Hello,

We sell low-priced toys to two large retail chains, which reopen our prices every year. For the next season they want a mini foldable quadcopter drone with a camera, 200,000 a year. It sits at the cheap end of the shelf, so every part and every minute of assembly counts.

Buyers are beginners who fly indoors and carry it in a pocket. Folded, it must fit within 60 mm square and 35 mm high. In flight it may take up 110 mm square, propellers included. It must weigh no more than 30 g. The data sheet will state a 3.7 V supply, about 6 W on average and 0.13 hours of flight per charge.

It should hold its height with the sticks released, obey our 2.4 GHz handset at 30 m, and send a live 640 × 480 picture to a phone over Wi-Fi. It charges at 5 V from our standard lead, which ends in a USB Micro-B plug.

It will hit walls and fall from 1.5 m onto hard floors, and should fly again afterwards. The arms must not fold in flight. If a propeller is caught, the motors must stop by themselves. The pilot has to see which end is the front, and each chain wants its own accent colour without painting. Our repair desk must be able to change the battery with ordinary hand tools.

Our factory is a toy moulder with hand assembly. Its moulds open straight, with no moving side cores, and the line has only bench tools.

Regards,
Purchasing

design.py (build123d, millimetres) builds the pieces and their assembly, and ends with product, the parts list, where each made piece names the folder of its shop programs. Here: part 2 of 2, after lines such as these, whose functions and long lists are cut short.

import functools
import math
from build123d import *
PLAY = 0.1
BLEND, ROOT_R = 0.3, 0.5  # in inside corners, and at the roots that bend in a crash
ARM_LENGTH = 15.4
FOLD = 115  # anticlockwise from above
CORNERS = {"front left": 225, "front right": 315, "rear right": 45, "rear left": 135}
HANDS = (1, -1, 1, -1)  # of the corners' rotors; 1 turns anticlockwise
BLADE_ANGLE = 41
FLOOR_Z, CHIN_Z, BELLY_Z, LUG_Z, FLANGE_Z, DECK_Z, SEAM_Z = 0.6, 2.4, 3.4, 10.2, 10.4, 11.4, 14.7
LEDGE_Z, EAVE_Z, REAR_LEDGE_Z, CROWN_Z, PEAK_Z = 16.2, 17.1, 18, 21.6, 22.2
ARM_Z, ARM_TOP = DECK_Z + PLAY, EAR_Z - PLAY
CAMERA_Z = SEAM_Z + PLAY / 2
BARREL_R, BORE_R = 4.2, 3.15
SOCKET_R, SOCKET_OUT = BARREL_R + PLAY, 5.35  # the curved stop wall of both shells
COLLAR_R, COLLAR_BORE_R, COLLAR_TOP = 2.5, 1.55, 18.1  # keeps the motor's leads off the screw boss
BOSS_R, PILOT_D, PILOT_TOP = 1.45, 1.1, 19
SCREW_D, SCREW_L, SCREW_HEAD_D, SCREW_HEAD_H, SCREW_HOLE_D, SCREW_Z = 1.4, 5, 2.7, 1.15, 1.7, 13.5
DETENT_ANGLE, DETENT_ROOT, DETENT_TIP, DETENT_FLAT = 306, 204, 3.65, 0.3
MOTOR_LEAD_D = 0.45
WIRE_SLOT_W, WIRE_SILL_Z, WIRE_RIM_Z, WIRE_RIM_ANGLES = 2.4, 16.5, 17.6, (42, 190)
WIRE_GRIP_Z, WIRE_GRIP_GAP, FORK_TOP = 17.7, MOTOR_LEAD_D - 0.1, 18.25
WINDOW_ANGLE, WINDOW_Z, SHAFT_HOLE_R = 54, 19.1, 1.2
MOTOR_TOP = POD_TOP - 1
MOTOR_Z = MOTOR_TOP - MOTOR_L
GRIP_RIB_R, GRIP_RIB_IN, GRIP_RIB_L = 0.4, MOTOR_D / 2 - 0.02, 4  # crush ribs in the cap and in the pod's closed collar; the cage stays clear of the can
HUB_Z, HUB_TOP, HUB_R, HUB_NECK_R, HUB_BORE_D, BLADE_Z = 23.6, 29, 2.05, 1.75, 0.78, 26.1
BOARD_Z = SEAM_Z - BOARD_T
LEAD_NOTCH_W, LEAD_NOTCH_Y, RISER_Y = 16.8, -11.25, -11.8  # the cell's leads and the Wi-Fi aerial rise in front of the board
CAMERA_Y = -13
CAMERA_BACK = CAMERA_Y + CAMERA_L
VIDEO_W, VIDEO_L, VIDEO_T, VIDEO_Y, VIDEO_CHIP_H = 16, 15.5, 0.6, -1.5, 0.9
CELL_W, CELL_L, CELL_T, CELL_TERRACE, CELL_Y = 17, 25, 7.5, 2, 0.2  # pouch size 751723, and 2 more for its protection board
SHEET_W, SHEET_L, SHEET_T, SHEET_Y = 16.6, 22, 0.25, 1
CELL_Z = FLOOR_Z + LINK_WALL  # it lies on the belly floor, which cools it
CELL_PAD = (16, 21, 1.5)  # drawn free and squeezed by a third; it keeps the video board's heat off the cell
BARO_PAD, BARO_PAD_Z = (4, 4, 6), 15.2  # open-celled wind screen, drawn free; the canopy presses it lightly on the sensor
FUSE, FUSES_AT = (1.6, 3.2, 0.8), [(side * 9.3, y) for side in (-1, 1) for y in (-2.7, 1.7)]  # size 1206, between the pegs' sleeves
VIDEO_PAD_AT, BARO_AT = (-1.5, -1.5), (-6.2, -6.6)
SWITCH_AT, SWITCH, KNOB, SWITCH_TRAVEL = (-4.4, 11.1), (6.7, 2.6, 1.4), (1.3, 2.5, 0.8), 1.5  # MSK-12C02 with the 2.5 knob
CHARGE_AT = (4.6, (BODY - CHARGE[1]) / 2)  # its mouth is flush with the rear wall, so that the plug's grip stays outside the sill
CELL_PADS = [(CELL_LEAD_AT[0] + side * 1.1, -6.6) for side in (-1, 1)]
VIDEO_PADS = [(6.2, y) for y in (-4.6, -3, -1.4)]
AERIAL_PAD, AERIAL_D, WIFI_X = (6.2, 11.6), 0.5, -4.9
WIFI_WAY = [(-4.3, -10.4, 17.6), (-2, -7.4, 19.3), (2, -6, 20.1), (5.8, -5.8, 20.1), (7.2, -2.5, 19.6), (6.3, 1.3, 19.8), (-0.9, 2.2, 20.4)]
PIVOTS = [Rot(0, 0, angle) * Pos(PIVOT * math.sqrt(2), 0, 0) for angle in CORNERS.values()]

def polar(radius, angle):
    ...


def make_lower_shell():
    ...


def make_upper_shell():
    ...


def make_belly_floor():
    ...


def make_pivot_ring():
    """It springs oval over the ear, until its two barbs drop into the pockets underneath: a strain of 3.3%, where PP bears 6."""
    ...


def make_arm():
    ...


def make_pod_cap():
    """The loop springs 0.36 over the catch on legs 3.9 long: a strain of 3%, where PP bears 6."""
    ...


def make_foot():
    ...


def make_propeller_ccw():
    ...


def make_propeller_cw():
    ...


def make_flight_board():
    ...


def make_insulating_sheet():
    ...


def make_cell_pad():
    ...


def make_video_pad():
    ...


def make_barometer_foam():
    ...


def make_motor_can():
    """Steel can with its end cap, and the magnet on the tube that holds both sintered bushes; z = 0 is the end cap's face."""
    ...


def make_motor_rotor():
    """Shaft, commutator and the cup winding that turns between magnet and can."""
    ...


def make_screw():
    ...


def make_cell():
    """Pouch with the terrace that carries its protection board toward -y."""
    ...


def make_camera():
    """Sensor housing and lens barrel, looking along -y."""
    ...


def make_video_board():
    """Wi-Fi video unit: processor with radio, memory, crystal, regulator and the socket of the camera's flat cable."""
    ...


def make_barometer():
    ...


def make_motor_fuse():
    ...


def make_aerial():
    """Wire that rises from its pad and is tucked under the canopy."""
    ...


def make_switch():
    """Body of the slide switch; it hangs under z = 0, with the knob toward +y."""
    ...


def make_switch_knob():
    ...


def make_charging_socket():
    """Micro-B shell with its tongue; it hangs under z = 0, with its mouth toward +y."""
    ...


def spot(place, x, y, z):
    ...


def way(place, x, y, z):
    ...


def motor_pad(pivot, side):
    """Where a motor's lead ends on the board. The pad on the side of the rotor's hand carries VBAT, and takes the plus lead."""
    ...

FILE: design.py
def motor_lead(name, pivot, side, colour):
    """From the motor's end cap up the duct, in a bow along the web, round the post's collar, through the fork and down to the board.

    Folding frees 5 of its 36. The fork holds the board's end fast, so they go back into the web and deepen the bow.
    """
    y, duct_x, grip_z = side * MOTOR_LEAD_D / 2, ARM_LENGTH - 3.6, WIRE_GRIP_Z + WIRE_GRIP_GAP / 2
    lane_r, lane_z = (COLLAR_R + BORE_R) / 2, WIRE_SILL_Z + 0.55 + y  # round the collar the two lie one above the other
    on_arm = [((ARM_LENGTH - 0.7, y, MOTOR_Z), (0, 0, -1)), ((ARM_LENGTH - 2.15, y, MOTOR_Z - 1.45), (-1, 0, 0)), ((duct_x, y, MOTOR_Z), (0, 0, 1)), ((duct_x, y, 13.2), (0, 0, 1)),
              ((9.9, y, 15.6), (-1, 0, 0)), ((7.6, y, 15.1), (-1, 0, 0)), ((4.7, y, 16.8), (-1, 0, 0.3)), ((*polar(lane_r, 30), lane_z), (*polar(1, 120), 0))]
    on_body = [((*polar(lane_r, 150), grip_z + y / 2), (*polar(1, 240), 0)), ((-SOCKET_R, y, grip_z), (-1, 0, 0)), ((-SOCKET_OUT, y, grip_z), (-1, 0, 0))]
    through = [[body, spot(pivot, *at), way(pivot, *along)] for body, points in ((f"{name} arm", on_arm), ("body", on_body)) for at, along in points]
    return {"d": MOTOR_LEAD_D, "finish": f"{colour} plastic", "through": [*through, ["body", motor_pad(pivot, side), [0, 0, -1]]]}


def body_wire(d, colour, *points):
    return {"d": d, "finish": f"{colour} plastic", "through": [["body", [round(v, 3) for v in at], [round(v, 3) for v in Vector(along).normalized()]] for at, along in points]}


def cell_lead(pad, colour):
    """Up through the deck and past the board's edge, then over and into its hole from above."""
    x, y = pad
    return body_wire(0.9, colour, ((x, RISER_Y, CELL_Z + 6), (0, 0, 1)), ((x, RISER_Y, SEAM_Z), (0, 0, 1)),
                     ((x, (RISER_Y + y) / 2, SEAM_Z + (y - RISER_Y) / 2), (0, 1, 0)), ((x, y, SEAM_Z), (0, 0, -1)))


def video_wire(lane, pad, colour):
    """A hairpin 15 to 20 long on the video board, so that the flight board can stand upright beside the tray while it is soldered."""
    (x, y), radius, z = (5.1, 1), 1.5 + 0.6 * lane, DECK_Z + VIDEO_T + 0.25
    return body_wire(0.5, colour, ((x - radius, -5.6 + 1.2 * lane, z), (0, 1, 0)), ((x - radius, y, z), (0, 1, 0)), ((x, y + radius, z), (1, 0, 0)),
                     ((x + radius, y, z), (0, -1, 0)), ((x + radius, pad[1] + 1.7, z), (0, -1, 0)), ((*pad, BOARD_Z), (0, 0, 1)))


def wifi_aerial():
    """A thin coaxial feed from the video board up past the flight board's edge, and its unscreened end, which radiates."""
    top, z = (WIFI_X, RISER_Y, SEAM_Z), DECK_Z + VIDEO_T + 0.35
    points = [Vector(point) for point in (top, *WIFI_WAY)]
    ways = [(0, 0, 1), *(after - before for before, after in zip(points, [*points[2:], points[-1]]))]
    return [body_wire(0.65, "grey", ((WIFI_X, VIDEO_Y - 6, z), (0, -1, 0)), ((WIFI_X, RISER_Y + SEAM_Z - z, z), (0, -1, 0)), (top, (0, 0, 1))),
            body_wire(0.4, "white", *zip(points, ways))]


if __name__ == "__main__":
    PODS = [pivot * Pos(ARM_LENGTH, 0, 0) for pivot in PIVOTS]
    MOTORS = [pod * Pos(0, 0, MOTOR_Z) for pod in PODS]
    ROTORS = [pod * Rot(0, 0, hand * (BLADE_ANGLE - 45)) for pod, hand in zip(PODS, HANDS)]
    can, rotor, screw, fuse = make_motor_can(), make_motor_rotor(), make_screw(), make_motor_fuse()
    assembly = Compound(children=[
        Location() * make_lower_shell(),  # Lower shell-1
        Location() * make_upper_shell(),  # Upper shell-1
        Location() * make_belly_floor(),  # Belly floor-1
        *[pivot * make_pivot_ring() for pivot in PIVOTS],  # Pivot ring
        *[pivot * Pos(0, 0, SCREW_Z) * Rot(180, 0, 0) * screw for pivot in PIVOTS],  # Shell screw
        *[pivot * make_arm() for pivot in PIVOTS],  # Arm
        *[pod * make_pod_cap() for pod in PODS],  # Pod cap
        *[pod * make_foot() for pod in PODS],  # Foot
        *[motor * can for motor in MOTORS[0::2]],  # Motor CCW can
        *[motor * rotor for motor in MOTORS[0::2]],  # Motor CCW rotor
        *[motor * can for motor in MOTORS[1::2]],  # Motor CW can
        *[motor * rotor for motor in MOTORS[1::2]],  # Motor CW rotor
        ROTORS[0] * make_propeller_ccw(),  # Front propeller CCW-1
        ROTORS[1] * make_propeller_cw(),  # Front propeller CW-1
        ROTORS[2] * make_propeller_ccw(),  # Rear propeller CCW-1
        ROTORS[3] * make_propeller_cw(),  # Rear propeller CW-1
        Pos(0, 0, BOARD_Z) * make_flight_board(),  # Flight board-1
        Pos(*SWITCH_AT, BOARD_Z) * make_switch(),  # Power switch-1
        Pos(SWITCH_AT[0] - SWITCH_TRAVEL / 2, SWITCH_AT[1], BOARD_Z) * make_switch_knob(),  # Power switch knob-1
        Pos(*CHARGE_AT, BOARD_Z) * make_charging_socket(),  # Charging socket-1
        Pos(*BARO_AT, SEAM_Z) * make_barometer(),  # Barometer-1
        *[Pos(*at, SEAM_Z) * fuse for at in FUSES_AT],  # Motor fuse
        Pos(*BARO_AT, BARO_PAD_Z) * make_barometer_foam(),  # Barometer foam-1
        Location() * make_aerial(),  # Radio aerial-1
        Pos(0, VIDEO_Y, DECK_Z) * make_video_board(),  # Video board-1
        Pos(*VIDEO_PAD_AT, DECK_Z + VIDEO_T + VIDEO_CHIP_H) * make_video_pad(),  # Video board pad-1
        Pos(0, CAMERA_Y, CAMERA_Z) * make_camera(),  # Camera-1
        Pos(0, SHEET_Y, FLANGE_Z - SHEET_T) * make_insulating_sheet(),  # Insulating sheet-1
        Pos(0, CELL_Y, CELL_Z) * make_cell(),  # Battery-1
        Pos(0, SHEET_Y, FLANGE_Z - SHEET_T - CELL_PAD[2]) * make_cell_pad(),  # Battery pad-1
    ])

    BLACK, ORANGE = "#262626 plastic", "#f87a1e plastic"
    UP, DOWN = [0, 0, 1], [0, 0, -1]
    CANS = ["Motor CCW can-1", "Motor CW can-1", "Motor CCW can-2", "Motor CW can-2"]
    SHAFTS = [name.replace("can", "rotor") for name in CANS]
    PROPS = ["Front propeller CCW-1", "Front propeller CW-1", "Rear propeller CCW-1", "Rear propeller CW-1"]
    LIMBS = [(k + 1, name, PIVOTS[k], PODS[k]) for k, name in enumerate(CORNERS)]
    MOTOR = "coreless DC motor 614, 6 x 14, 3.7 V 3 W, 50000 rpm, {}"
    LEAD_COLOURS = {1: ("white", "black"), -1: ("red", "blue")}  # plus and minus, by the motor's hand
    SLIDE_SWITCH = "slide switch MSK-12C02, 12 V 0.05 A"
    TURNS = 8 * 360

    def spring_box(pivot):
        """The box round the free end of a spring wall."""
        corners = [spot(pivot * Rot(0, 0, -45), x, y, z) for x, y, z in ((BOSS_R + BLEND, BOSS_R, SEAM_Z + PLAY / 2), (SOCKET_OUT + PLAY, -SOCKET_OUT, ARM_TOP + PLAY / 2))]
        return [[min(v) for v in zip(*corners)], [max(v) for v in zip(*corners)]]

    product = {
        "name": "Mini foldable quadcopter drone",
        "yearly": 200000,
        "pieces": {
            "Lower shell": {"folder": "lower_shell", "material": "ABS", "finish": BLACK},
            "Upper shell": {"folder": "upper_shell", "material": "ABS", "finish": BLACK},
            "Belly floor": {"folder": "belly_floor", "material": "ABS", "finish": BLACK},
            "Pivot ring": {"folder": "pivot_ring", "material": "PP", "finish": ORANGE},
            "Arm": {"folder": "arm", "material": "ABS", "finish": BLACK},
            "Pod cap": {"folder": "pod_cap", "material": "PP", "finish": BLACK},
            "Foot": {"folder": "foot", "material": "TPE", "finish": "black rubber"},
            "Front propeller CCW": {"folder": "propeller_ccw", "material": "PP", "finish": ORANGE},
            "Front propeller CW": {"folder": "propeller_cw", "material": "PP", "finish": ORANGE},
            "Rear propeller CCW": {"folder": "propeller_ccw", "material": "PP", "finish": BLACK},
            "Rear propeller CW": {"folder": "propeller_cw", "material": "PP", "finish": BLACK},
            "Flight board": {"folder": "flight_board", "material": "FR4", "finish": "green plastic"},
            "Insulating sheet": {"folder": "insulating_sheet", "material": "PET", "finish": "clear"},
            "Battery pad": {"folder": "battery_pad", "material": "foam", "finish": "dark grey foam"},
            "Video board pad": {"folder": "video_pad", "material": "rubber", "finish": "grey rubber"},  # self-adhesive acrylic gap filler, ceramic-filled, 1.5 W/mK
            "Barometer foam": {"folder": "barometer_foam", "material": "foam", "finish": "dark grey foam"},
            "Shell screw": {"bought": f"TAPPING {SCREW_D}x{SCREW_L}"},
            "Motor CCW can": {"bought": MOTOR.format("anticlockwise"), "material": "steel", "finish": "steel", "grams": 1.35},
            "Motor CCW rotor": {"bought": MOTOR.format("anticlockwise"), "material": "steel", "finish": "steel", "grams": 0.35},
            "Motor CW can": {"bought": MOTOR.format("clockwise"), "material": "steel", "finish": "steel", "grams": 1.35},
            "Motor CW rotor": {"bought": MOTOR.format("clockwise"), "material": "steel", "finish": "steel", "grams": 0.35},
            "Power switch": {"bought": SLIDE_SWITCH, "finish": "steel", "grams": 0.08},
            "Power switch knob": {"bought": SLIDE_SWITCH, "finish": "black plastic", "grams": 0.01},
            "Charging socket": {"bought": "socket USB Micro-B Amphenol 10118193-0002LF with through-hole legs, 1.8 A", "finish": "steel", "grams": 0.15},
            "Barometer": {"bought": "pressure sensor BMP280", "finish": "steel", "grams": 0.01},
            "Motor fuse": {"bought": "resettable fuse 1206, 6 V, holds 0.75 A, trips at 1.5 A", "finish": "black plastic", "grams": 0.01},
            "Radio aerial": {"bought": "insulated wire 32 AWG, 31 long", "finish": "white plastic", "grams": 0.02},
            "Video board": {"bought": "Wi-Fi video transmitter module 2.4 GHz, 3.7 V 0.8 W", "finish": "blue plastic", "grams": 1.3},
            "Camera": {"bought": "camera module 0.3 MP, 640 x 480, with flat cable", "finish": "black plastic", "grams": 0.3},
            "Battery": {"bought": "LiPo battery 751723, 3.7 V 0.22 Ah 25C, with protection board and thermistor", "finish": "aluminium", "grams": 6.0},
        },
        "bodies": {
            "body": ["Lower shell-1", "Upper shell-1"],
            **{f"{name} arm": [f"Arm-{k}", f"Pod cap-{k}", f"Foot-{k}", CANS[k - 1]] for k, name, _, _ in LIMBS},
            **{f"{name} propeller": [SHAFTS[k - 1], PROPS[k - 1]] for k, name, _, _ in LIMBS},
            "switch knob": ["Power switch knob-1"],
        },
        "joins": [
            ["Belly floor-1", "Lower shell-1", "snap"],
            ["Power switch-1", "Flight board-1", "solder"],
            ["Charging socket-1", "Flight board-1", "solder"],
            ["Barometer-1", "Flight board-1", "solder"],
            *[[f"Motor fuse-{k}", "Flight board-1", "solder"] for k, *_ in LIMBS],
            ["Radio aerial-1", "Flight board-1", "solder"],
            ["Barometer foam-1", "Upper shell-1", "glue"],
            ["Video board pad-1", "Video board-1", "glue"],
            ["Insulating sheet-1", "Battery pad-1", "glue"],
            ["Battery pad-1", "Battery-1", "glue"],
            *[[f"Pivot ring-{k}", "Upper shell-1", "snap"] for k, *_ in LIMBS],
            *[[f"Pod cap-{k}", f"Arm-{k}", "snap"] for k, *_ in LIMBS],
            *[[CANS[k - 1], f"Arm-{k}", "press"] for k, *_ in LIMBS],
            *[[f"Foot-{k}", f"Pod cap-{k}", "snap"] for k, *_ in LIMBS],
            *[[prop, shaft, "press"] for prop, shaft in zip(PROPS, SHAFTS)],
        ],
        "joints": [
            *[{"name": f"{name} fold", "type": "hinge", "on": "body", "moves": f"{name} arm", "at": spot(pivot, 0, 0, SEAM_Z), "axis": UP, "range": [0, FOLD],
               "holds_by": ["Upper shell-1", f"Arm-{k}"]} for k, name, pivot, _ in LIMBS],
            *[{"name": f"{name} rotor", "type": "hinge", "on": f"{name} arm", "moves": f"{name} propeller", "at": spot(pod, 0, 0, MOTOR_TOP), "axis": UP if k % 2 else DOWN}
              for k, name, _, pod in LIMBS],
            {"name": "switch", "type": "slide", "on": "body", "moves": "switch knob", "at": [*SWITCH_AT, BOARD_Z - SWITCH[2] / 2], "axis": [1, 0, 0], "range": [0, SWITCH_TRAVEL],
             "holds_by": ["Power switch-1", "Power switch knob-1"]},
        ],
        "stops": [
            *[{"joint": f"{name} fold", "at": end, "between": [f"Arm-{k}", "Lower shell-1"]} for k, name, _, _ in LIMBS for end in (0, FOLD)],
            *[{"joint": "switch", "at": end, "between": ["Power switch knob-1", "Power switch-1"]} for end in (0, SWITCH_TRAVEL)],
        ],
        "limbs": [{"name": f"{name} detent", "of": "Upper shell-1", "box": spring_box(pivot), "at": spot(pivot, *polar((SOCKET_R + SOCKET_OUT) / 2, DETENT_ROOT), EAVE_Z), "axis": DOWN, "range": [0, 6]}
                  for _, name, pivot, _ in LIMBS],
        "followers": [{"joint": f"{name} detent", "between": [f"{name} detent", f"Arm-{k}"], "toward": -1} for k, name, _, _ in LIMBS],
        # Motor: 1.9 ohm and 0.15 in its fuse, 0.69 mN m an ampere, 0.03 A idle. Propeller: 5.6 g for 0.25 mN m at 20000 rpm, both rising with the square of the speed.
        # Hover, 6.5 g each: 21500 rpm, 0.29 mN m, 0.45 A at 67% duty. Full throttle, for seconds: 28900 rpm, 11.7 g, 0.52 mN m, 0.79 A.
        "drives": [{"joint": f"{name} rotor", "by": [CANS[k - 1], SHAFTS[k - 1]], "rated": 0.0003, "peak": 0.0012, "speed": 28900 * 6, "brake": False} for k, name, _, _ in LIMBS],
        "balances": True,
        # Rails. VBAT: the cell, 3.7 V, 1.5 A in hover, 1.68 A over a flight and 3.5 A at full throttle, by two 26 AWG leads to the flight board; the socket's 5 V charges it with 0.21 A through the charger chip.
        # The cell's own protection board reads its thermistor, so two leads are all that it needs.
        # VSW: VBAT behind a high-side MOSFET, 0.3 A, for the regulator and the video board. The slide switch only pulls that MOSFET's gate down, with 40 uA.
        # +3V0: regulator, 40 mA, for controller, radio, gyro, barometer and LEDs.
        # Motors: each on VBAT through its resettable fuse, and on one low-side MOSFET (5.7 A, for 1.8 A at stall) with a flyback diode, by two 32 AWG leads. There are no brakes or encoders.
        # Gyro and barometer sit on the flight board's I2C bus. Video board: three wires (VSW, ground, serial). Camera: flat cable to the video board.
        # Stop: the button on the handset, loss of the link, or the slide switch, which takes the controller's supply so that resistors pull all four gates low.
        # In short pauses of each gate the controller reads the motor's back-EMF through two resistors. A blocked motor has none, and the controller then cuts all four.
        # Heat: the video board's 0.8 W goes through its gap pad into the flight board's copper, and out with the air from the side intakes to the hoods' vents.
        "cables": [
            *[motor_lead(name, pivot, pole * hand, colour) for name, pivot, hand in zip(CORNERS, PIVOTS, HANDS) for pole, colour in zip((1, -1), LEAD_COLOURS[hand])],
            *[cell_lead(pad, colour) for pad, colour in zip(CELL_PADS, ("red", "black"))],
            *[video_wire(lane, pad, colour) for lane, (pad, colour) in enumerate(zip(VIDEO_PADS[::-1], ("yellow", "black", "red")))],
            *wifi_aerial(),
            body_wire(0.15, "amber", ((0, CAMERA_BACK, 12.5), (0, 1, 0)), ((0, VIDEO_Y - 7.3, 12.5), (0, 1, 0))),
        ],
        "order": [
            *[{"group": f"{name} arm", "steps": [
                {"put": [f"Arm-{k}"]},
                {"put": [CANS[k - 1], SHAFTS[k - 1]], "from": DOWN, "travel": 20},
                {"put": [f"Pod cap-{k}"], "from": DOWN, "travel": 12},
                {"put": [f"Foot-{k}"], "from": DOWN, "travel": 5}]} for k, name, _, _ in LIMBS],
            {"group": "flight board", "steps": [
                {"put": ["Flight board-1"]},
                {"put": ["Power switch-1", "Power switch knob-1"], "from": DOWN, "travel": 5},
                {"put": ["Charging socket-1"], "from": DOWN, "travel": 5},
                {"put": ["Barometer-1"], "from": UP, "travel": 5},
                {"put": [f"Motor fuse-{k}" for k, *_ in LIMBS], "from": UP, "travel": 5},
                {"put": ["Radio aerial-1"], "from": UP, "travel": 5}]},
            {"group": "canopy", "steps": [
                {"put": ["Upper shell-1"]},
                {"put": ["Barometer foam-1"], "from": DOWN, "travel": 10}]},
            {"group": "battery", "steps": [
                {"put": ["Battery-1"]},
                {"put": ["Battery pad-1"], "from": UP, "travel": 5},
                {"put": ["Insulating sheet-1"], "from": UP, "travel": 5}]},
            {"put": ["Lower shell-1"]},
            {"put": ["Video board-1"], "from": UP, "travel": 10},
            {"put": ["Video board pad-1"], "from": UP, "travel": 10},
            {"put": ["Camera-1"], "from": UP, "travel": 10},
            *[{"put": [f"@{name} arm"], "from": UP, "travel": 20} for name in CORNERS],
            # The video wires are soldered before the board is laid down; then the motors' leads are laid round the collars, pressed into the forks and soldered from above
            {"put": ["@flight board"], "from": UP, "travel": 15},
            {"put": ["@battery"], "from": DOWN, "travel": 12},  # its leads rise with sleeved ends, and are soldered last, one at a time
            {"put": ["Belly floor-1"], "from": DOWN, "travel": 14},
            {"put": ["@canopy"], "from": UP, "travel": 15},
            {"put": [f"Shell screw-{k}" for k, *_ in LIMBS], "from": DOWN, "travel": 12},
            {"put": [f"Pivot ring-{k}" for k, *_ in LIMBS], "from": UP, "travel": 6},
            {"put": PROPS, "from": UP, "travel": 8},
        ],
        "show": [
            {"move": {f"{name} rotor": TURNS for name in CORNERS}, "seconds": 2.5, "steady": True},
            {"move": {f"{name} fold": FOLD for name in CORNERS}, "seconds": 1.5},
            {"move": {f"{name} fold": 0 for name in CORNERS}, "seconds": 1.5},
            {"move": {f"{name} rotor": 1.5 * TURNS for name in CORNERS}, "seconds": 1.2, "steady": True},
        ],
        # The core pins of both press fits are cut safe and tuned after the first shots
        "tolerances": {
            "Arm": {"features": [{"at": [ARM_LENGTH + polar(GRIP_RIB_IN, 45)[0], polar(GRIP_RIB_IN, 45)[1], WINDOW_Z - 1], "size": [-0.05, 0.03]}]},
            **{name[:-2]: {"features": [{"at": [HUB_BORE_D / 2, 0, BLADE_Z], "size": [-0.05, 0.01]}]} for name in PROPS},
        },
        "spec": {"size": [None, None, 29], "grams": 24, "volts": 3.7, "watts": 6, "run_hours": 0.13},
    }
